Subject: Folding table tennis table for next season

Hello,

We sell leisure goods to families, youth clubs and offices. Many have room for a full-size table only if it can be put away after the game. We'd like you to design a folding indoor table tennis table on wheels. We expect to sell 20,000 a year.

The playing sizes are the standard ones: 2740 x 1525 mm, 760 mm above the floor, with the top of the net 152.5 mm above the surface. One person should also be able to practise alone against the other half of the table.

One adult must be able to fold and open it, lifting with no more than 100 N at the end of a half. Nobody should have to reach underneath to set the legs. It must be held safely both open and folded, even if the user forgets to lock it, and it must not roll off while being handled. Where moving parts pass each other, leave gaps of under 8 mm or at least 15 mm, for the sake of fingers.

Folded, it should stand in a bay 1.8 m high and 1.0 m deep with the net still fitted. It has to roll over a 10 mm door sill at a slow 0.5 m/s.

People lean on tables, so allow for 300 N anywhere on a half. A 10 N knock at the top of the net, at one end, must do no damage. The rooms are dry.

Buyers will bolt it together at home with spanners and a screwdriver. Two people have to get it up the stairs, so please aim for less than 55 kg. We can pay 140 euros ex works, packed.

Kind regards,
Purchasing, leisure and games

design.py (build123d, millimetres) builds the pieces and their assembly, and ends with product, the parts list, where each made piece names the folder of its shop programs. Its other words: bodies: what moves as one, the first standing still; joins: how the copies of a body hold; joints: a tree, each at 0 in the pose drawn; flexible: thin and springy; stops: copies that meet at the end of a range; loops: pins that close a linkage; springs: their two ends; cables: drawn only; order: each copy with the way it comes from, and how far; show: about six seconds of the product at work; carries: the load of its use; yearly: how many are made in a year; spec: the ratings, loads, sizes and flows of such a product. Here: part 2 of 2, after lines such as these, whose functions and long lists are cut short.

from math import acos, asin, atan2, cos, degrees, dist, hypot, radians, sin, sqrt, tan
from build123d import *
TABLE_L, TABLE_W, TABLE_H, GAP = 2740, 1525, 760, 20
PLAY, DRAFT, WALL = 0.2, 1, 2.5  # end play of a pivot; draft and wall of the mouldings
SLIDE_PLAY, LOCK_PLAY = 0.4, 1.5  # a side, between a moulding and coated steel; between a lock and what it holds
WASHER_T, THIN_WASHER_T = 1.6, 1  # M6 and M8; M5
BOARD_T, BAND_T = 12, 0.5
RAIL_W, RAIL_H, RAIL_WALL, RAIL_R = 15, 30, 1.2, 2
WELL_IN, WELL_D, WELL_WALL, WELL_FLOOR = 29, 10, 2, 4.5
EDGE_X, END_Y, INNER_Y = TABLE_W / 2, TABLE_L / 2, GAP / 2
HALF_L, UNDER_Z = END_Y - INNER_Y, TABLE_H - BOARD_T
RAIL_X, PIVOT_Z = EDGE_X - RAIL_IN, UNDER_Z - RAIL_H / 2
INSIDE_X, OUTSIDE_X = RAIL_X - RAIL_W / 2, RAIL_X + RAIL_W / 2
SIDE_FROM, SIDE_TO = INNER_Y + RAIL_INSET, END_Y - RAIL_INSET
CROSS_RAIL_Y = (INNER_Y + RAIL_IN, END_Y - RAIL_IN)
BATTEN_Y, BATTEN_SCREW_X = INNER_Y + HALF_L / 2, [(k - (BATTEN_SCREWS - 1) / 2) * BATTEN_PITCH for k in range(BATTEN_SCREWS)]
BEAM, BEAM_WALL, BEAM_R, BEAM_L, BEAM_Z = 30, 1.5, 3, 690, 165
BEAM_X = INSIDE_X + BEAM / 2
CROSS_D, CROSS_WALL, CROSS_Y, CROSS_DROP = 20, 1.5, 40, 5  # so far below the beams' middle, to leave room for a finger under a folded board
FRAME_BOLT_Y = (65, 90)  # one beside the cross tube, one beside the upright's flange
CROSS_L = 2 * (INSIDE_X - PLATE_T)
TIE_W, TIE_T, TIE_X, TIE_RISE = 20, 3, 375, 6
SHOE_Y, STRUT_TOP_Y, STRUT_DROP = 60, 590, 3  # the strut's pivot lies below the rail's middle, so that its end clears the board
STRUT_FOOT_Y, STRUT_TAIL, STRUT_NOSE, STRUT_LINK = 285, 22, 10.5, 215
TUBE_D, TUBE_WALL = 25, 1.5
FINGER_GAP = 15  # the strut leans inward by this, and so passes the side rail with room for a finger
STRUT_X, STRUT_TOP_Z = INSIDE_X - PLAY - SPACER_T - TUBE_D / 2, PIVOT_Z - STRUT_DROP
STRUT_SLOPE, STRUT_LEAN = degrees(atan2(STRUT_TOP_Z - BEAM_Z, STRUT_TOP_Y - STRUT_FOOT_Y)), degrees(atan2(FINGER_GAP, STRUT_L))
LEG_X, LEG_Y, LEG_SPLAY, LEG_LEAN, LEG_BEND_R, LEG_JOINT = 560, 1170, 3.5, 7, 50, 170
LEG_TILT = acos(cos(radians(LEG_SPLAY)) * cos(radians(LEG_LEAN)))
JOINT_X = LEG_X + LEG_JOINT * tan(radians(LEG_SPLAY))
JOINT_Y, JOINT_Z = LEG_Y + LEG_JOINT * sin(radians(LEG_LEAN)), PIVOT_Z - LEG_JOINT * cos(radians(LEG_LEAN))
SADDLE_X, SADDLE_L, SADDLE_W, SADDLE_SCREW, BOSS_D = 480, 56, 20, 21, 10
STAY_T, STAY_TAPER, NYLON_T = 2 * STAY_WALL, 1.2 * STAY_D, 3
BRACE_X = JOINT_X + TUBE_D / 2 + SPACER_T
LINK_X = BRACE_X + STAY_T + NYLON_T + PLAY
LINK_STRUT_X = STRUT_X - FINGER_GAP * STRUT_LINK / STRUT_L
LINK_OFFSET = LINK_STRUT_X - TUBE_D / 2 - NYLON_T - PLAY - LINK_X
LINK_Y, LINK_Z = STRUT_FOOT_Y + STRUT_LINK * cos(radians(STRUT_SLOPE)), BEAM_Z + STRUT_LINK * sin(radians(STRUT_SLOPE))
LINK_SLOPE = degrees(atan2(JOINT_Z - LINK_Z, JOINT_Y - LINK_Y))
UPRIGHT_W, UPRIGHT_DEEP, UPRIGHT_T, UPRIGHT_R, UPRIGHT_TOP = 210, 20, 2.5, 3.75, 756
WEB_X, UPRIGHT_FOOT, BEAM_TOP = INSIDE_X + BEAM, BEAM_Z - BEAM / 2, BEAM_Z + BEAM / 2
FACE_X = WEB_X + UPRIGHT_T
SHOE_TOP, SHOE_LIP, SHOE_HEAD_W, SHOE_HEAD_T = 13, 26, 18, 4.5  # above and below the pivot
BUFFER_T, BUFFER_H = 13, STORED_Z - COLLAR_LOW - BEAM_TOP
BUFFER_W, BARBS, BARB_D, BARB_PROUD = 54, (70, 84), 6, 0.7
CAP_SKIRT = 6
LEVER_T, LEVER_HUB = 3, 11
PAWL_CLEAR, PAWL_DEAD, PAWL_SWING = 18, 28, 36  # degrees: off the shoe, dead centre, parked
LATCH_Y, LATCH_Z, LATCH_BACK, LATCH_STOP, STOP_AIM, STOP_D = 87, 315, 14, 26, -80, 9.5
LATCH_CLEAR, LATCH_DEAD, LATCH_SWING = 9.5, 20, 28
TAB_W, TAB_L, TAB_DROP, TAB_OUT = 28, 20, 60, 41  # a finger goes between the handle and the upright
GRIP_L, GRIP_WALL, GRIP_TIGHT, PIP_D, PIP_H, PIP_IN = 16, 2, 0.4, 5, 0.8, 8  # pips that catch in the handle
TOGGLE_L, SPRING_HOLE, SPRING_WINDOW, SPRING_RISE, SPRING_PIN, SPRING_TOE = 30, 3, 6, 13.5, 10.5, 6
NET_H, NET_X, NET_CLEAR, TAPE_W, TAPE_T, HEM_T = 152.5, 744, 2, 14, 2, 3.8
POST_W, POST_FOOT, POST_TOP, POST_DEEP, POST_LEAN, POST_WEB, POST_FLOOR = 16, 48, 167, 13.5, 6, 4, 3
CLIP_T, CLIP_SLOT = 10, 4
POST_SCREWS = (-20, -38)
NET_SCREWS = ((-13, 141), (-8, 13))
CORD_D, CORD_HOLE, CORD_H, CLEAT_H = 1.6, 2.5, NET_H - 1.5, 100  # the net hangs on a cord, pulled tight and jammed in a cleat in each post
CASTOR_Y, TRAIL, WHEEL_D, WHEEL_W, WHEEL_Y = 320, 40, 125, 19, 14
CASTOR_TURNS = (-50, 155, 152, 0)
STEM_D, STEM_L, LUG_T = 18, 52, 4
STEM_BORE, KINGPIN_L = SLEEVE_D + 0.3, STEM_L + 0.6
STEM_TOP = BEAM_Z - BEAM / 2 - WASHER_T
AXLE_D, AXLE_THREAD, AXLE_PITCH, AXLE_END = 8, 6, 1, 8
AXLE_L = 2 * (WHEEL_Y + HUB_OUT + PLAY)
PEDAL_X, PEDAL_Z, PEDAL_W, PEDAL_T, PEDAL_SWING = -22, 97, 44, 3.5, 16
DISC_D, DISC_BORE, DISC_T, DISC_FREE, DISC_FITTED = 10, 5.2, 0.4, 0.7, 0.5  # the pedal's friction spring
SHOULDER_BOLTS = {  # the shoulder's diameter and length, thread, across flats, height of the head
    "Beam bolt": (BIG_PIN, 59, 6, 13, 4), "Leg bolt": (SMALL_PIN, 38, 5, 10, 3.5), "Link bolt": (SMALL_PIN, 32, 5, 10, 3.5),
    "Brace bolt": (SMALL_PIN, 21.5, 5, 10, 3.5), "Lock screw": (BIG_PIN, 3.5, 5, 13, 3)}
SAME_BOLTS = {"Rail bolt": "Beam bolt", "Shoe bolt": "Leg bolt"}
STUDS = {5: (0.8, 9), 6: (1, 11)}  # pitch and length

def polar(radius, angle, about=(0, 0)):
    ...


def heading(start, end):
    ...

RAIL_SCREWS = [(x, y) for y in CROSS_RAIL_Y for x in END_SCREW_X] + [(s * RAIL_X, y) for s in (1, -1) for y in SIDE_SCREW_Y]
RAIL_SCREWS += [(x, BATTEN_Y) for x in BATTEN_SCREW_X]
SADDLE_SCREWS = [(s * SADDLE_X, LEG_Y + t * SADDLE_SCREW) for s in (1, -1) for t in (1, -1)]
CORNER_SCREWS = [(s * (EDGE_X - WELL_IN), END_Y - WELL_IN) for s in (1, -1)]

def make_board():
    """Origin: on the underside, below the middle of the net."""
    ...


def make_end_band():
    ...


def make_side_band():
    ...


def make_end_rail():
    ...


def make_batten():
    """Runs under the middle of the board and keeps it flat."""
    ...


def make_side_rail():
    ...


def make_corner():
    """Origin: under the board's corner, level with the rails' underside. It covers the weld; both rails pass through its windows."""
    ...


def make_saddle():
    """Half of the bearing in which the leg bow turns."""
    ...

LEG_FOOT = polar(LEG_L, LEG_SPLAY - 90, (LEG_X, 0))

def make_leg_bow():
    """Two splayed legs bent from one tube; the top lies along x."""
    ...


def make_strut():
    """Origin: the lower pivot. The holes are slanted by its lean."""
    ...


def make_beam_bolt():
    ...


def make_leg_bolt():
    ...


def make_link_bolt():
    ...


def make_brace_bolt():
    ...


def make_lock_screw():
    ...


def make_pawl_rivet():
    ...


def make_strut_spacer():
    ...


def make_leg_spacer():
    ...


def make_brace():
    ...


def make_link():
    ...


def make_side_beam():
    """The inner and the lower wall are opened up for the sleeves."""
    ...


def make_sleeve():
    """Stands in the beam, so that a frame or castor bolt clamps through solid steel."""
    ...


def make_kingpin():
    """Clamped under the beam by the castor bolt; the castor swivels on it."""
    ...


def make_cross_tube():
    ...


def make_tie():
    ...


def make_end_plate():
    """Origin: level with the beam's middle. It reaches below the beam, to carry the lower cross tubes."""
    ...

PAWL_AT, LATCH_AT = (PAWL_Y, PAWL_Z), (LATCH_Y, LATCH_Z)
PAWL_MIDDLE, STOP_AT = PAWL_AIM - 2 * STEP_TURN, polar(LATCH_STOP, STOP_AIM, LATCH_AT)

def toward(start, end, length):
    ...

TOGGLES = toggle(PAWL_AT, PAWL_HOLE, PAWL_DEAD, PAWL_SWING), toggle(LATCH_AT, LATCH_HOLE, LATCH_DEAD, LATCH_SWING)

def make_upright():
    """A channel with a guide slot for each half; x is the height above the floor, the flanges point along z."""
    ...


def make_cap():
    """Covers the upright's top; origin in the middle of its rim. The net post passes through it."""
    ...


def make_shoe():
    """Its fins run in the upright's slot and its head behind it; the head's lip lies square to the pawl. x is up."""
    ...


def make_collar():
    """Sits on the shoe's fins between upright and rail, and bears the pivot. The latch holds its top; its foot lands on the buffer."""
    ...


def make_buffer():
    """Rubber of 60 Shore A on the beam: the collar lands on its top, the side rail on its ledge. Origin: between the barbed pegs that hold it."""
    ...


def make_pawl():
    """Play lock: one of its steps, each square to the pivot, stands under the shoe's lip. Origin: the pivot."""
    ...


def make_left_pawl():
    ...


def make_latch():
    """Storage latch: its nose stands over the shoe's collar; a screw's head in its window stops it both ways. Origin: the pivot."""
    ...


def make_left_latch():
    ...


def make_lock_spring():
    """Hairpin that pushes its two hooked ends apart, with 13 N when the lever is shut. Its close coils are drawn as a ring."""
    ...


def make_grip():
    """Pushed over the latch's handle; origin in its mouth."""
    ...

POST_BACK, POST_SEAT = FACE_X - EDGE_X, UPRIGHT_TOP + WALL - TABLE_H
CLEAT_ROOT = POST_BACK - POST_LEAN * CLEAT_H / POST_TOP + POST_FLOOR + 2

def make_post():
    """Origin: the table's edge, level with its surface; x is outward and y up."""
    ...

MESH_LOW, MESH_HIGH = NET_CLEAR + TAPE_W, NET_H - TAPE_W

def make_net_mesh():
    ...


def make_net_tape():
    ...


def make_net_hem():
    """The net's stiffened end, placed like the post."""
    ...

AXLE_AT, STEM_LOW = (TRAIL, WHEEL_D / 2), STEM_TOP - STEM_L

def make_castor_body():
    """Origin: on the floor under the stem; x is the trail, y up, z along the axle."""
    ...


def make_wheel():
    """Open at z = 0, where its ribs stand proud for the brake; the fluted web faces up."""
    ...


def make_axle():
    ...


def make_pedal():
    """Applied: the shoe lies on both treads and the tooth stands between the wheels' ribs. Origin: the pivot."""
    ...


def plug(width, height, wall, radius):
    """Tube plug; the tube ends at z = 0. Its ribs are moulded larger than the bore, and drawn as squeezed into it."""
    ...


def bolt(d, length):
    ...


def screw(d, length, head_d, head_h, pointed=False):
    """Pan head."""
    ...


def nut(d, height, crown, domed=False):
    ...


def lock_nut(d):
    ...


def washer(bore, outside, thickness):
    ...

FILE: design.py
def disc_spring():
    """Drawn unloaded; the screw's head presses it to its fitted height."""
    with BuildPart() as part:
        with BuildSketch(Plane.XZ):
            Polygon((DISC_D / 2, 0), (DISC_D / 2, DISC_T), (DISC_BORE / 2, DISC_FREE), (DISC_BORE / 2, DISC_FREE - DISC_T), align=None)
        revolve(axis=Axis.Z)
    return part.part


# ---- Places. Copies 1 and 2 of a set of four belong to the far half, 3 and 4 to the near one.

QUARTERS = ((1, 1), (-1, 1), (-1, -1), (1, -1))

TWICE = (Rot(0, 0, 0), Rot(0, 0, 180))
FLIP = Rot(180, 0, 0)


def four(x, y, z, slope=0, way=1):
    """One place in each quarter: its z points outward (way -1: inward), its x away from the net, raised by slope."""
    run, rise = polar(1, slope)
    return [Plane((sx * x, sy * y, z), (0, sy * run, rise), (sx * way, 0, 0)).location for sx, sy in QUARTERS]


def twice(*places):
    return [turn * place for turn in TWICE for place in places]


def each(places, *inner):
    return [place * step for place in places for step in inner]


def copies(part, *sets):
    return [place * part for places in sets for place in places]


def on_web(x, at):
    """One place in each quarter, with y up and z outward; the second and fourth take a left-handed piece."""
    return [Plane((sx * x, sy * at[0], at[1]), (0, sx, 0), (sx, 0, 0)).location for sx, sy in QUARTERS]


def spring_places(x, shut, anchor):
    """The spring's ends pass through web and lever, which lie together about x."""
    return each(four(x + SPRING_PIN / 2, *toward(shut, anchor, TOGGLE_L / 2), heading(shut, anchor) - 90), Rot(0, 0, -90))


SPRING_X = [(WEB_X + FACE_X) / 2 + s * (PLAY + LEVER_T) / 2 for s in (1, -1)]
LOCK_SHOULDER = SHOULDER_BOLTS["Lock screw"][1]
PIVOTS = {  # x under the bolt's head, y, z, and the side of the head (1: outside)
    "Beam bolt": (WEB_X, STRUT_FOOT_Y, BEAM_Z, 1), "Rail bolt": (OUTSIDE_X, STRUT_TOP_Y, STRUT_TOP_Z, 1),
    "Shoe bolt": (FACE_X + SLIDE_PLAY + SHOE_HEAD_T, SHOE_Y, PIVOT_Z, 1), "Leg bolt": (JOINT_X - TUBE_D / 2 - 0.35, JOINT_Y, JOINT_Z, -1),
    "Link bolt": (LINK_STRUT_X + TUBE_D / 2 + 0.15, LINK_Y, LINK_Z, 1), "Brace bolt": (OUTSIDE_X, LEG_Y, PIVOT_Z, 1)}
M6_PIVOTS, M5_PIVOTS = list(PIVOTS)[:2], list(PIVOTS)[2:]


def heads(name):
    *at, side = PIVOTS[name]
    return four(*at, way=side)


def tails(names, lift=0):
    """On the shoulders of these pivots' bolts."""
    return [place * Pos(0, 0, -SHOULDER_BOLTS[SAME_BOLTS.get(name, name)][1] - lift) * FLIP for name in names for place in heads(name)]


CASTORS = [Pos(sx * BEAM_X, sy * CASTOR_Y) * Rot(0, 0, turn) * Rot(90, 0, 0) for (sx, sy), turn in zip(QUARTERS, CASTOR_TURNS)]

if __name__ == "__main__":
    along_y, on_edge, hanging = Rot(0, 0, 90), Rot(90, 0, 0), LEG_LEAN - 90
    rail_z, band_z = UNDER_Z - RAIL_H, UNDER_Z + BOARD_T / 2
    bows = twice(Pos(0, LEG_Y, PIVOT_Z) * Rot(90 + LEG_LEAN, 0, 0))
    feet = [Plane((s * LEG_FOOT[0], LEG_FOOT[1], 0), z_dir=polar(1, s * LEG_SPLAY - 90)).location for s in (1, -1)]
    struts = each(four(STRUT_X, STRUT_FOOT_Y, BEAM_Z, STRUT_SLOPE), Rot(0, STRUT_LEAN, 0))
    pawls, latches = on_web(FACE_X + PLAY, PAWL_AT), on_web(WEB_X - PLAY - LEVER_T, LATCH_AT)
    lock_screws = four(WEB_X - LOCK_SHOULDER, *LATCH_AT, way=-1)
    posts = twice(Pos(EDGE_X, 0, TABLE_H) * on_edge)
    post_feet = each(posts, *[Plane.YZ.offset(POST_BACK) * Pos(v, 0) for v in POST_SCREWS])
    clips = each(posts, *[Pos(u, v) for u, v in NET_SCREWS])
    frame = [place for y in FRAME_BOLT_Y for place in four(FACE_X, y, BEAM_Z)]
    stems = [Pos(sx * BEAM_X, sy * CASTOR_Y) for sx, sy in QUARTERS]
    kingpins = each(stems, Pos(0, 0, STEM_TOP - KINGPIN_L))
    axles = each(CASTORS, Pos(*AXLE_AT))
    hubs = each(axles, Pos(), FLIP)
    pedals = each(CASTORS[1::2], Pos(PEDAL_X, PEDAL_Z, LUG_T / 2))

    assembly = Compound(children=[
        *copies(make_board(), twice(Pos(0, 0, UNDER_Z))),  # Board
        *copies(make_end_band(), twice(*[Pos(0, y, band_z) for y in (INNER_Y + BAND_T / 2, END_Y - BAND_T / 2)])),  # End band
        *copies(make_side_band(), twice(*[Pos(s * (EDGE_X - BAND_T / 2), INNER_Y + HALF_L / 2, band_z) * along_y for s in (1, -1)])),  # Side band
        *copies(make_end_rail(), twice(*[Pos(0, y, PIVOT_Z) for y in CROSS_RAIL_Y])),  # End rail
        *copies(make_batten(), twice(Pos(0, BATTEN_Y, PIVOT_Z))),  # Batten
        *copies(make_side_rail(), twice(*[Pos(s * RAIL_X, 0, PIVOT_Z) * along_y for s in (1, -1)])),  # Side rail
        *copies(make_corner(), twice(Pos(EDGE_X, END_Y, rail_z), Pos(-EDGE_X, END_Y, rail_z) * along_y)),  # Corner
        *copies(make_saddle(), each(twice(*[Pos(s * SADDLE_X, LEG_Y, PIVOT_Z) * along_y for s in (1, -1)]), Pos(), FLIP)),  # Saddle
        *copies(make_leg_bow(), bows),  # Leg bow
        *copies(make_leg_spacer(), four(BRACE_X, JOINT_Y, JOINT_Z, hanging, -1)),  # Leg spacer
        *copies(make_brace(), four(BRACE_X, JOINT_Y, JOINT_Z, hanging + 180)),  # Brace
        *copies(make_link(), four(LINK_X, JOINT_Y, JOINT_Z, LINK_SLOPE + 180)),  # Link
        *copies(make_strut(), struts),  # Strut
        *copies(make_strut_spacer(), four(INSIDE_X - PLAY, STRUT_FOOT_Y, BEAM_Z, STRUT_SLOPE, -1),
                four(INSIDE_X - PLAY - FINGER_GAP, STRUT_TOP_Y, STRUT_TOP_Z, STRUT_SLOPE, -1)),  # Strut spacer
        *copies(make_side_beam(), twice(Pos(BEAM_X, 0, BEAM_Z) * along_y)),  # Side beam
        *copies(make_sleeve(), each(frame, Pos(0, 0, -UPRIGHT_T - BEAM_WALL) * FLIP), each(stems, Pos(0, 0, BEAM_TOP - BEAM_WALL) * FLIP)),  # Sleeve
        *copies(make_kingpin(), kingpins),  # Kingpin
        *copies(make_cross_tube(), twice(Pos(0, CROSS_Y, BEAM_Z - CROSS_DROP))),  # Cross tube

        *copies(make_tie(), twice(Pos(TIE_X, 0, BEAM_Z - CROSS_DROP + TIE_RISE) * along_y)),  # Tie
        *copies(make_end_plate(), twice(Plane.YZ.offset(CROSS_L / 2) * Pos(0, BEAM_Z))),  # End plate
        *copies(make_upright(), twice(Plane((WEB_X, 0, 0), (0, 0, 1), (1, 0, 0)).location)),  # Upright
        *copies(make_cap(), twice(Pos(WEB_X + UPRIGHT_DEEP / 2, 0, UPRIGHT_TOP - CAP_SKIRT))),  # Cap
        *copies(make_shoe(), four(FACE_X + SLIDE_PLAY, SHOE_Y, PIVOT_Z, 90)),  # Shoe
        *copies(make_collar(), four(WEB_X - SLIDE_PLAY, SHOE_Y, PIVOT_Z, 90, -1)),  # Collar
        *copies(make_buffer(), on_web(WEB_X, (sum(BARBS) / 2, BEAM_TOP + BUFFER_H / 2))),  # Buffer

        *copies(make_pawl(), pawls[0::2]),  # Pawl
        *copies(make_left_pawl(), pawls[1::2]),  # Left pawl
        *copies(make_latch(), latches[0::2]),  # Latch
        *copies(make_left_latch(), latches[1::2]),  # Left latch
        *copies(make_grip(), four(WEB_X - PLAY + TAB_L - GRIP_L, LATCH_Y + TAB_OUT + LEVER_T / 2, LATCH_Z - TAB_DROP)),  # Grip
        *copies(make_lock_spring(), *[spring_places(x, shut, anchor) for x, (shut, _, anchor) in zip(SPRING_X, TOGGLES)]),  # Lock spring
        *copies(make_pawl_rivet(), four(FACE_X + LOCK_SHOULDER, *PAWL_AT)),  # Pawl rivet
        *copies(make_lock_screw(), lock_screws),  # Lock screw
        *copies(make_beam_bolt(), heads("Beam bolt")),  # Beam bolt
        *copies(make_beam_bolt(), heads("Rail bolt")),  # Rail bolt
        *copies(make_leg_bolt(), heads("Shoe bolt")),  # Shoe bolt
        *copies(make_leg_bolt(), heads("Leg bolt")),  # Leg bolt
        *copies(make_link_bolt(), heads("Link bolt")),  # Link bolt
        *copies(make_brace_bolt(), heads("Brace bolt")),  # Brace bolt
        *copies(make_post(), posts),  # Net post
        *copies(make_castor_body(), CASTORS),  # Castor body
        *copies(make_axle(), axles),  # Axle
        *copies(make_wheel(), each(hubs, Pos(0, 0, WHEEL_Y))),  # Wheel
        *copies(make_pedal(), each(pedals, Pos(0, 0, PEDAL_T / 2))),  # Pedal
        *copies(make_net_mesh(), [Pos(0, 0, TABLE_H) * on_edge]),  # Net mesh
        *copies(make_net_tape(), [Pos(0, 0, TABLE_H + z) * on_edge for z in (MESH_LOW - TAPE_W / 2, MESH_HIGH + TAPE_W / 2)]),  # Net tape
        *copies(make_net_hem(), posts),  # Net hem
        *copies(plug(TUBE_D, TUBE_D, TUBE_WALL, TUBE_D / 2), each(bows, *feet), each(struts, Pos(-STRUT_TAIL, 0) * Rot(0, -90, 0))),  # Round plug
        *copies(plug(RAIL_W, RAIL_H, RAIL_WALL, RAIL_R), twice(*[Pos(s * RAIL_X, SIDE_FROM, PIVOT_Z) * on_edge for s in (1, -1)])),  # Rail plug
        *copies(plug(BEAM, BEAM, BEAM_WALL, BEAM_R), twice(*[Pos(s * BEAM_X, BEAM_L / 2, BEAM_Z) * Rot(-90, 0, 0) for s in (1, -1)])),  # Beam plug
        *copies(screw(4.2, 38, 8, 3.5, pointed=True), twice(*[Pos(x, y, rail_z) * FLIP for x, y in RAIL_SCREWS + SADDLE_SCREWS])),  # Board screw
        *copies(screw(4.2, 13, 8, 3.5, pointed=True), twice(*[Pos(x, y, UNDER_Z - WELL_FLOOR) * FLIP for x, y in CORNER_SCREWS])),  # Corner screw
        *copies(bolt(8, 50), each(frame, Pos(0, 0, WASHER_T))),  # Frame bolt
        *copies(bolt(8, 100), each(stems, Pos(0, 0, BEAM_TOP + WASHER_T))),  # Castor bolt
        *copies(washer(8.4, 16, WASHER_T), frame, *[each(stems, Pos(0, 0, z)) for z in (BEAM_TOP, STEM_TOP)], each(kingpins, FLIP)),  # Washer M8
        *copies(lock_nut(8), each(frame, Pos(0, 0, CROSS_L / 2 - FACE_X) * FLIP), each(kingpins, Pos(0, 0, -WASHER_T) * FLIP)),  # Lock nut M8
        *copies(washer(8.4, 16, FINGER_GAP), four(INSIDE_X - PLAY, STRUT_TOP_Y, STRUT_TOP_Z, way=-1)),  # Rail spacer
        *copies(washer(7, 12, NYLON_T), four(BRACE_X + STAY_T, JOINT_Y, JOINT_Z), four(LINK_X + LINK_OFFSET, LINK_Y, LINK_Z),
                four(INSIDE_X - NYLON_T, LEG_Y, PIVOT_Z)),  # Nylon spacer
        *copies(washer(6.4, 12, WASHER_T), tails(M6_PIVOTS), each(hubs, Pos(0, 0, AXLE_L / 2))),  # Washer M6
        *copies(lock_nut(6), tails(M6_PIVOTS, WASHER_T)),  # Lock nut M6
        *copies(nut(6, 4.8, 12, domed=True), each(hubs, Pos(0, 0, AXLE_L / 2 + WASHER_T))),  # Dome nut
        *copies(screw(5, 16, 9.5, 3.7), each(pedals, Pos(0, 0, PEDAL_T + THIN_WASHER_T + DISC_FITTED))),  # Pedal screw
        *copies(washer(5.3, 10, THIN_WASHER_T), tails(M5_PIVOTS), each(pedals, Pos(0, 0, PEDAL_T))),  # Washer M5
        *copies(disc_spring(), each(pedals, Pos(0, 0, PEDAL_T + THIN_WASHER_T))),  # Disc spring
        *copies(screw(5, 12, STOP_D, 3.7), four(WEB_X, *STOP_AT, way=-1), each(post_feet, Pos(0, 0, POST_FLOOR))),  # Screw M5
        *copies(lock_nut(5), tails(M5_PIVOTS, THIN_WASHER_T), each(lock_screws, Pos(0, 0, -LOCK_SHOULDER - UPRIGHT_T) * FLIP), four(FACE_X, *STOP_AT),
                each(post_feet, Pos(0, 0, -UPRIGHT_T) * FLIP), each(pedals, Pos(0, 0, -LUG_T) * FLIP)),  # Lock nut M5
        *copies(screw(4, 16, 8, 3.1), each(clips, Pos(0, 0, CLIP_T / 2))),  # Net screw
        *copies(lock_nut(4), each(clips, Pos(0, 0, -CLIP_T / 2) * FLIP)),  # Lock nut M4
    ])


# ---- The product

def named(number, *names):
    return [f"{name}-{number}" for name in names]


def put(names, way=(0, 0, 1), travel=100):
    return {"put": list(names), "from": list(way), "travel": travel}


def against(way):
    return [-v for v in way]


def handed(name, k):
    """The copy of a pawl or latch in quarter k."""
    return f"{name if k % 2 else 'Left ' + name.lower()}-{(k + 1) // 2}"


def pivot_set(name, k):
    """Bolt, washer and lock nut of that pivot in quarter k."""
    size, rows = ("M6", M6_PIVOTS) if name in M6_PIVOTS else ("M5", M5_PIVOTS)
    return named(k, name) + named(4 * rows.index(name) + k, f"Washer {size}", f"Lock nut {size}")


def bolted(names, way, then=None):
    """The bolt comes from one side, the rest from the other; where that side is tight, round a corner."""
    rest = [{"put": [name], "path": [[-20 * v for v in way], then]} if then else put([name], against(way), 30) for name in names[1:]]
    return [put(names[:1], way), *rest]


# Pivot bolts with their washers and nuts, and the castors' axles, are free to turn; each is listed with one body
bodies, joins, joints, stops, loops, springs = {"trolley": []}, [], [], [], [], []
trolley_steps, strut_steps, half_steps, link_steps = [], [], [], []
BELOW, SCREWS_A_HALF = (0, 0, -1), len(RAIL_SCREWS + SADDLE_SCREWS)

for h, (half, sy) in enumerate((("far", 1), ("near", -1)), 1):
    board, bow, top, legs, axis = f"Board-{h}", f"Leg bow-{h}", f"{half} half", f"{half} legs", [sy, 0, 0]
    pair = (2 * h - 1, 2 * h)
    screws = [f"Board screw-{SCREWS_A_HALF * (h - 1) + k + 1}" for k in range(SCREWS_A_HALF)]
    bodies[top], bodies[legs] = [board, f"Batten-{h}", *screws], [bow]
    cross_rails = [*[f"End rail-{k}" for k in pair], f"Batten-{h}"]
    joins += [[rail, f"Side rail-{k}", "weld"] for rail in cross_rails for k in pair]  # MIG, in a jig
    steps = [put([board]), put([f"End band-{pair[0]}"], (0, -sy, 0)), put([f"End band-{pair[1]}"], (0, sy, 0))]
    frame_steps, brace_steps = [put(cross_rails)], []
    for k in pair:
        sx = QUARTERS[k - 1][0]
        out, inward = (sx, 0, 0), (-sx, 0, 0)
        foot_set, top_set, shoe_set, leg_set, link_set, brace_set = [pivot_set(name, k) for name in PIVOTS]
        leg_ring, link_ring, brace_ring = [f"Nylon spacer-{4 * row + k}" for row in range(3)]
        spacers, pawl, latch = [f"Strut spacer-{k}", f"Strut spacer-{k + 4}"], handed("Pawl", k), handed("Latch", k)
        upright = f"Upright-{1 if sx > 0 else 2}"
        bodies[top] += named(k, "End band", "Side band", "End rail", "Side rail", "Rail plug", "Corner", "Corner screw")
        bodies[top] += [f"Saddle-{2 * k - 1}", f"Saddle-{2 * k}", *shoe_set, *brace_set, brace_ring]
        bodies[legs] += named(k, "Round plug", "Leg spacer", "Brace") + leg_set + [leg_ring]
        bodies[f"strut {k}"] = [*named(k, "Strut", "Rail spacer"), f"Round plug-{k + 4}", *spacers, *foot_set, *top_set, *link_set]
        bodies |= {f"shoe {k}": named(k, "Shoe", "Collar"), f"link {k}": [f"Link-{k}", link_ring], f"pawl {k}": [pawl], f"latch {k}": [latch, f"Grip-{k}"]}
        joins += [[f"End band-{k}", board, "glue"], [f"Side band-{k}", board, "glue"], [f"Rail plug-{k}", f"Side rail-{k}", "press"],
                  [f"Round plug-{k}", bow, "press"], [f"Round plug-{k + 4}", f"Strut-{k}", "press"], [f"Grip-{k}", latch, "press"],
                  [f"Beam plug-{k}", f"Side beam-{1 if sx > 0 else 2}", "press"], [f"Buffer-{k}", upright, "snap"],
                  [f"Pawl rivet-{k}", upright, "stake"]]
        shoe_at = [sx * FACE_X, sy * SHOE_Y, PIVOT_Z]
        joints += [
            {"name": f"shoe {k}", "type": "slide", "on": "trolley", "moves": f"shoe {k}", "at": shoe_at, "axis": [0, 0, 1]},
            {"name": f"strut {k}", "type": "hinge", "on": "trolley", "moves": f"strut {k}", "at": [sx * INSIDE_X, sy * STRUT_FOOT_Y, BEAM_Z], "axis": axis},
            {"name": f"link {k}", "type": "hinge", "on": f"strut {k}", "moves": f"link {k}", "at": [sx * (LINK_X + LINK_OFFSET), sy * LINK_Y, LINK_Z], "axis": axis}]
        locks = ((f"pawl {k}", pawl, PAWL_AT, PAWL_SWING, upright), (f"latch {k}", latch, LATCH_AT, LATCH_SWING, f"Screw M5-{k}"))
        for row, (lock, lever, (y, z), swing, stop) in enumerate(locks):
            (shut, _, anchor), x = TOGGLES[row], sx * SPRING_X[row]
            joints.append({"name": lock, "type": "hinge", "on": "trolley", "moves": lock, "at": [x, sy * y, z], "axis": axis, "range": [0, swing]})
            stops += [{"joint": lock, "at": at, "between": [lever, stop]} for at in (0, swing)]
            springs.append({"copy": f"Lock spring-{4 * row + k}", "from": ["trolley", [x, sy * anchor[0], anchor[1]]], "to": [lock, [x, sy * shut[0], shut[1]]]})
        loops += [{"between": [f"strut {k}", top], "at": [sx * INSIDE_X, sy * STRUT_TOP_Y, STRUT_TOP_Z], "axis": axis},
                  {"between": [f"link {k}", legs], "at": [sx * LINK_X, sy * JOINT_Y, JOINT_Z], "axis": axis}]
        if k == pair[0]:
            joints += [{"name": f"fold {half}", "type": "hinge", "on": f"shoe {k}", "moves": top, "at": shoe_at, "axis": axis, "range": [0, 90],
                        "after": {f"{lock} {n}": turn for lock, turn in (("pawl", PAWL_CLEAR), ("latch", LATCH_CLEAR)) for n in pair}, "holds_by": [pawl, f"Shoe-{k}"]},
                       {"name": legs, "type": "hinge", "on": top, "moves": legs, "at": [0, sy * LEG_Y, PIVOT_Z], "axis": axis}]
            # At 0 the feet land. At 90 both collars and both side rails meet the buffers; one pair is named
            stops.append({"joint": f"fold {half}", "at": 90, "between": named(k, "Collar", "Buffer")})
        else:
            loops.append({"between": [f"shoe {k}", top], "at": shoe_at, "axis": axis})
        strut_way = (0, -sy * cos(radians(STRUT_SLOPE)), -sin(radians(STRUT_SLOPE)))
        strut_steps += [
            put([f"Beam plug-{k}"], (0, sy, 0)), put([f"Buffer-{k}"], inward), put([f"Shoe-{k}"], out), put([f"Collar-{k}"], inward),
            put([pawl], out), put([f"Pawl rivet-{k}"], out),
            put([latch], inward), put([f"Grip-{k}"], out), *bolted([f"Lock screw-{k}", f"Lock nut M5-{k + 16}"], inward),
            *bolted([f"Screw M5-{k}", f"Lock nut M5-{k + 20}"], inward), *[{"put": [f"Lock spring-{n}"], "in_place": "threaded"} for n in (k, k + 4)],
            {"group": f"strut {k}", "steps": [put([f"Strut-{k}"]), put([f"Round plug-{k + 4}"], (sx * sin(radians(STRUT_LEAN)), *strut_way[1:])), put(spacers, out)]},
            put([f"@strut {k}"], inward), *bolted(foot_set, out)]
        frame_steps += [put([f"Side rail-{k}"], out)]
        steps += [put([f"Side band-{k}"], out), put([f"Saddle-{2 * k - 1}"], BELOW)]
        foot_way = (sx * sin(radians(LEG_SPLAY)), sy * cos(radians(LEG_SPLAY)) * sin(radians(LEG_LEAN)), -cos(LEG_TILT))
        brace_steps += [put([f"Round plug-{k}"], foot_way), put([f"Leg spacer-{k}"], out, 30), put([f"Brace-{k}"], (0, sy, -0.2), 60),
                        put([brace_ring], (0, sy, 0), 30), *bolted(brace_set, out, [0, sy * 60, 0])]
        link_steps += [*bolted(shoe_set, out), put([f"Rail spacer-{k}"], (0, sy, 0), 30), *bolted(top_set, out), put([leg_ring], out, 30),
                       put([link_ring], inward, 30), put([f"Link-{k}"], BELOW), *bolted(leg_set, inward), *bolted(link_set, out)]
    steps += [{"group": f"{half} frame", "steps": frame_steps}, put([f"@{half} frame"], BELOW), put([f"Rail plug-{k}" for k in pair], (0, -sy, 0)),
              put([f"Corner-{k}" for k in pair] + [bow], BELOW), put([f"Saddle-{2 * k}" for k in pair], BELOW),
              put(screws + [f"Corner screw-{k}" for k in pair], BELOW), *brace_steps]
    half_steps += [{"group": top, "steps": steps}, put([f"@{top}"], travel=800)]

    # The trolley's side of the same number: the frame bolts go in first, and carry the sleeves into the beam
    out, inward = axis, against(axis)
    joins += [[f"Cross tube-{h}", f"{name}-{k}", "weld"] for name in ("Tie", "End plate") for k in (1, 2)]  # MIG, in a jig
    washers, bolts, sleeves, nuts = zip(*[named(k, "Washer M8", "Frame bolt", "Sleeve", "Lock nut M8") for k in ((1, 4, 5, 8), (2, 3, 6, 7))[h - 1]])
    side_steps = [put([f"Side beam-{h}"]), put([f"Upright-{h}"], out), put(washers, out), put(bolts, out), put(sleeves, inward)]
    trolley_steps += [{"group": f"side {h}", "steps": side_steps}, put([f"@side {h}"], out), put(nuts, inward, 30), put([f"Cap-{h}"])]

for k, place in enumerate(CASTORS, 1):
    castor, axle_way = f"castor {k}", list(Plane(place).z_dir)
    bodies[castor] = named(k, "Castor body", "Axle")
    joints.append({"name": f"swivel {k}", "type": "hinge", "on": "trolley", "moves": castor, "at": list(place.position), "axis": [0, 0, 1]})
    stack = (f"Sleeve-{k + 8}", f"Washer M8-{k + 12}", *named(k, "Kingpin", "Castor body"), f"Washer M8-{k + 16}", f"Lock nut M8-{k + 8}")
    trolley_steps += [put([f"Washer M8-{k + 8}"]), put([f"Castor bolt-{k}"]), *[put([name], BELOW) for name in stack], put([f"Axle-{k}"], axle_way)]
    released = {}
    if k % 2 == 0:
        n, brake = k // 2, f"brake {k // 2}"
        released = {"after": {brake: -PEDAL_SWING}}
        bodies[brake] = [f"Pedal-{n}"]
        seat, pedal_set = [f"Washer M5-{n + 16}", f"Disc spring-{n}"], [f"Pedal screw-{n}", f"Lock nut M5-{n + 28}"]
        bodies[castor] += seat + pedal_set
        joints.append({"name": brake, "type": "hinge", "on": castor, "moves": brake, "at": list((place * Pos(PEDAL_X, PEDAL_Z)).position),
                       "axis": axle_way, "range": [-PEDAL_SWING, 0], "holds_by": [seat[0], f"Pedal-{n}"]})
        stops += [{"joint": brake, "at": 0, "between": [f"Pedal-{n}", f"Wheel-{2 * k - 1}"]},
                  {"joint": brake, "at": -PEDAL_SWING, "between": [f"Pedal-{n}", f"Castor body-{k}"]}]
        trolley_steps += [put([f"Pedal-{n}"], against(Plane(place).x_dir), 40), *[put([name], axle_way) for name in seat], *bolted(pedal_set, axle_way)]
    for w, way in ((2 * k - 1, axle_way), (2 * k, against(axle_way))):
        bodies[f"wheel {w}"] = [f"Wheel-{w}"]
        bodies[castor] += [f"Washer M6-{w + 8}", f"Dome nut-{w}"]
        joints.append({"name": f"wheel {w}", "type": "hinge", "on": castor, "moves": f"wheel {w}",
                       "at": list((place * Pos(*AXLE_AT)).position), "axis": axle_way, **released})
        trolley_steps += [put([name], way, 40) for name in (f"Wheel-{w}", f"Washer M6-{w + 8}", f"Dome nut-{w}")]

net_steps, post_steps = [put(["Net mesh-1", "Net tape-1", "Net tape-2", "Net hem-1", "Net hem-2"])], []
for h, s in ((1, 1), (2, -1)):
    net_steps.append(put([f"Net post-{h}"], (s, 0, 0)))
    for k in (2 * h - 1, 2 * h):
        net_steps += bolted(named(k, "Net screw", "Lock nut M4"), (0, -s, 0))
        post_steps += bolted([f"Screw M5-{k + 4}", f"Lock nut M5-{k + 24}"], (s, 0, 0), [0, 0, -100])

GREY, RED, BLACK, STEEL, STRONG_STEEL = "#c9cbc8 paint", "#e51c20 paint", "black plastic", "mild steel S235", "structural steel S355"

MADE = {
    "Board": ("MDF", "#5b9bc8 paint"), "End band": ("PVC", BLACK), "Side band": ("PVC", BLACK), "End rail": (STEEL, RED), "Side rail": (STEEL, RED),
    "Batten": (STEEL, RED), "Corner": ("PP", BLACK), "Saddle": ("PP", BLACK), "Leg bow": (STEEL, GREY), "Leg spacer": ("PP", BLACK), "Brace": (STEEL, GREY),
    "Link": (STEEL, GREY), "Strut": (STEEL, GREY), "Strut spacer": ("PP", BLACK), "Side beam": (STEEL, GREY), "Cross tube": (STEEL, GREY),
    "Sleeve": (STRONG_STEEL, "zinc steel"), "Tie": (STEEL, GREY), "End plate": (STEEL, GREY), "Upright": (STRONG_STEEL, "black paint"), "Cap": ("PP", BLACK),
    "Shoe": ("acetal (POM)", BLACK), "Collar": ("acetal (POM)", BLACK), "Buffer": ("rubber NR", "black rubber"), "Grip": ("TPE", BLACK),
    "Pawl": ("PA6-GF30", "#d0181e plastic"), "Left pawl": ("PA6-GF30", "#d0181e plastic"), "Latch": (STEEL, RED), "Left latch": (STEEL, RED),
    "Lock spring": ("stainless spring steel 301", "stainless steel"), "Net post": ("PA6-GF30", BLACK), "Kingpin": (STRONG_STEEL, "zinc steel"),
    **{name: ("bolt steel 23MnB4", "zinc steel") for name in SHOULDER_BOLTS | SAME_BOLTS}, "Pawl rivet": ("cold-heading steel C10C", "zinc steel"),
    "Castor body": ("PA6-GF30", BLACK), "Axle": ("cold-heading steel C10C", "zinc steel"), "Wheel": ("PP", BLACK), "Pedal": ("PA6-GF30", "#d0181e plastic")}
FASTENERS = {  # metric bolts and screws are of class 8.8
    "Corner screw": "TAPPING 4.2x13", "Frame bolt": "ISO4017 M8x50", "Castor bolt": "ISO4017 M8x100", "Pedal screw": "ISO7045 M5x16",
    "Screw M5": "ISO7045 M5x12", "Dome nut": "DIN1587 M6",
    **{f"Washer M{d}": f"ISO7089 M{d}" for d in (5, 6, 8)}, **{f"Lock nut M{d}": f"ISO10511 M{d}" for d in (5, 6, 8)}}
BLACK_FASTENERS = {"Board screw": "TAPPING 4.2x38", "Net screw": "ISO7045 M4x16", "Lock nut M4": "ISO10511 M4"}
PLUGS = {"Round plug": ("dia. 25 x 1-2.5", 2.9), "Beam plug": ("30 x 30 x 1-2.5", 4.9), "Rail plug": ("30 x 15 x 1-2", 2.5)}
# The net is one sewn unit; its top tape is a hem round the cord
NET = {"Net mesh": ("#23282e fabric", 25), "Net tape": ("white fabric", 12), "Net hem": ("black fabric", 6)}
CORD = [(CLEAT_ROOT + 4, CLEAT_H - 20, 0, 1), (CLEAT_ROOT + 3, CLEAT_H + 20, 0, 1), (POST_BACK - 2, CORD_H, -1, 0)]  # at a post: place and direction

# A hand parks a half's two levers and moves it. The shoes knock them shut, and at the far end push past the other two, which snap in.
FOLDING = ((0, PAWL_SWING, 0, 0.4), (7, PAWL_SWING, 0, 0.15), (10.5, PAWL_CLEAR, 0, 0.05), (14, 0, 0, 0.05),  # half, pawls, latches, seconds
           (68, 0, 0, 0.8), (74, 0, LATCH_CLEAR, 0.1), (90, 0, LATCH_CLEAR, 0.3), (90, 0, 0, 0.2))
OPENING = ((90, 0, LATCH_SWING, 0.4), (69, 0, LATCH_SWING, 0.35), (62, 0, LATCH_CLEAR, 0.1), (58, 0, 0, 0.05),
           (10, 0, 0, 0.75), (7, PAWL_CLEAR, 0, 0.05), (0, PAWL_CLEAR, 0, 0.15), (0, 0, 0, 0.2))
show = [{"move": {name: value for k in quarters for name, value in ((f"fold {'far' if k < 3 else 'near'}", fold), (f"pawl {k}", pawl), (f"latch {k}", latch))},
         "seconds": seconds, "steady": True}
        for quarters, poses in (((1, 2), FOLDING), ((3, 4), FOLDING), ((1, 2, 3, 4), OPENING)) for fold, pawl, latch, seconds in poses]

product = {
    "name": "Folding table tennis table",
    "yearly": 20000,
    "pieces": {
        **{name: {"folder": SAME_BOLTS.get(name, name).lower().replace(" ", "_"), "material": material, "finish": finish}
           for name, (material, finish) in MADE.items()},
        **{name: {"bought": size, "finish": "zinc steel"} for name, size in FASTENERS.items()},
        **{name: {"bought": size, "finish": "blackened steel"} for name, size in BLACK_FASTENERS.items()},
        "Rail spacer": {"bought": "plastic spacer M8, 8.4 x 16 x 15, nylon", "material": "PA6", "finish": BLACK, "grams": 2.5},
        "Nylon spacer": {"bought": "plastic spacer 7 x 12 x 3, nylon", "material": "PA6", "finish": BLACK, "grams": 0.3},
        "Disc spring": {"bought": "disc spring DIN 2093 B, 10 x 5.2 x 0.4, 209 N", "material": "spring steel 51CrV4",
                        "finish": "blackened steel", "grams": 0.18, "flexible": True},
        **{name: {"bought": f"tube end plug or cap, plug for tube {size}", "material": "polyethylene", "finish": BLACK, "grams": grams}
           for name, (size, grams) in PLUGS.items()},
        **{name: {"bought": "table tennis net 1510 x 150, taped and hemmed, with top cord", "material": "fabric", "finish": finish, "grams": grams}
           for name, (finish, grams) in NET.items()}},
    "bodies": bodies, "joins": joins, "joints": joints, "stops": stops, "loops": loops, "springs": springs,
    "cables": [{"d": CORD_D, "finish": "white fabric",
                "through": [["trolley", [s * (EDGE_X + u), 0, TABLE_H + v], [run, 0, s * rise]] for s in (1, -1) for u, v, run, rise in CORD[::s]]}],
    "order": [
        {"group": "cross member", "steps": [put(["Cross tube-1", "Cross tube-2"]), put(["Tie-1", "Tie-2"]),
                                            put(["End plate-1"], (1, 0, 0)), put(["End plate-2"], (-1, 0, 0))]},
        put(["@cross member"]), *trolley_steps, *strut_steps, *half_steps, *link_steps,
        {"group": "net", "steps": net_steps}, put(["@net"]), *post_steps],
    "show": show,
    "carries": [{"on": ["Board-2"], "newtons": 300}],
    "spec": {"size": [TABLE_L, None, None], "grams": 54000,
             "loads": [{"on": "Net post-1", "newtons": 10, "way": [-1, 0, 0], "at": [EDGE_X, 0, TABLE_H + NET_H]}]},
}
product["pieces"]["Axle"]["threads"] = [
    {"male": True, "d": AXLE_THREAD, "pitch": AXLE_PITCH, "from": [0, 0, s * (AXLE_L / 2 + AXLE_PITCH)], "to": [0, 0, s * (AXLE_L / 2 + AXLE_END)]} for s in (1, -1)]
product["pieces"]["Lock spring"]["flexible"] = True
product["pieces"]["Pawl rivet"]["set"] = True
for name in SHOULDER_BOLTS | SAME_BOLTS:
    _, length, thread, *_ = SHOULDER_BOLTS[SAME_BOLTS.get(name, name)]
    pitch, stud = STUDS[thread]
    product["pieces"][name]["threads"] = [{"male": True, "d": thread, "pitch": pitch, "from": [0, 0, -length - pitch], "to": [0, 0, -length - stud]}]
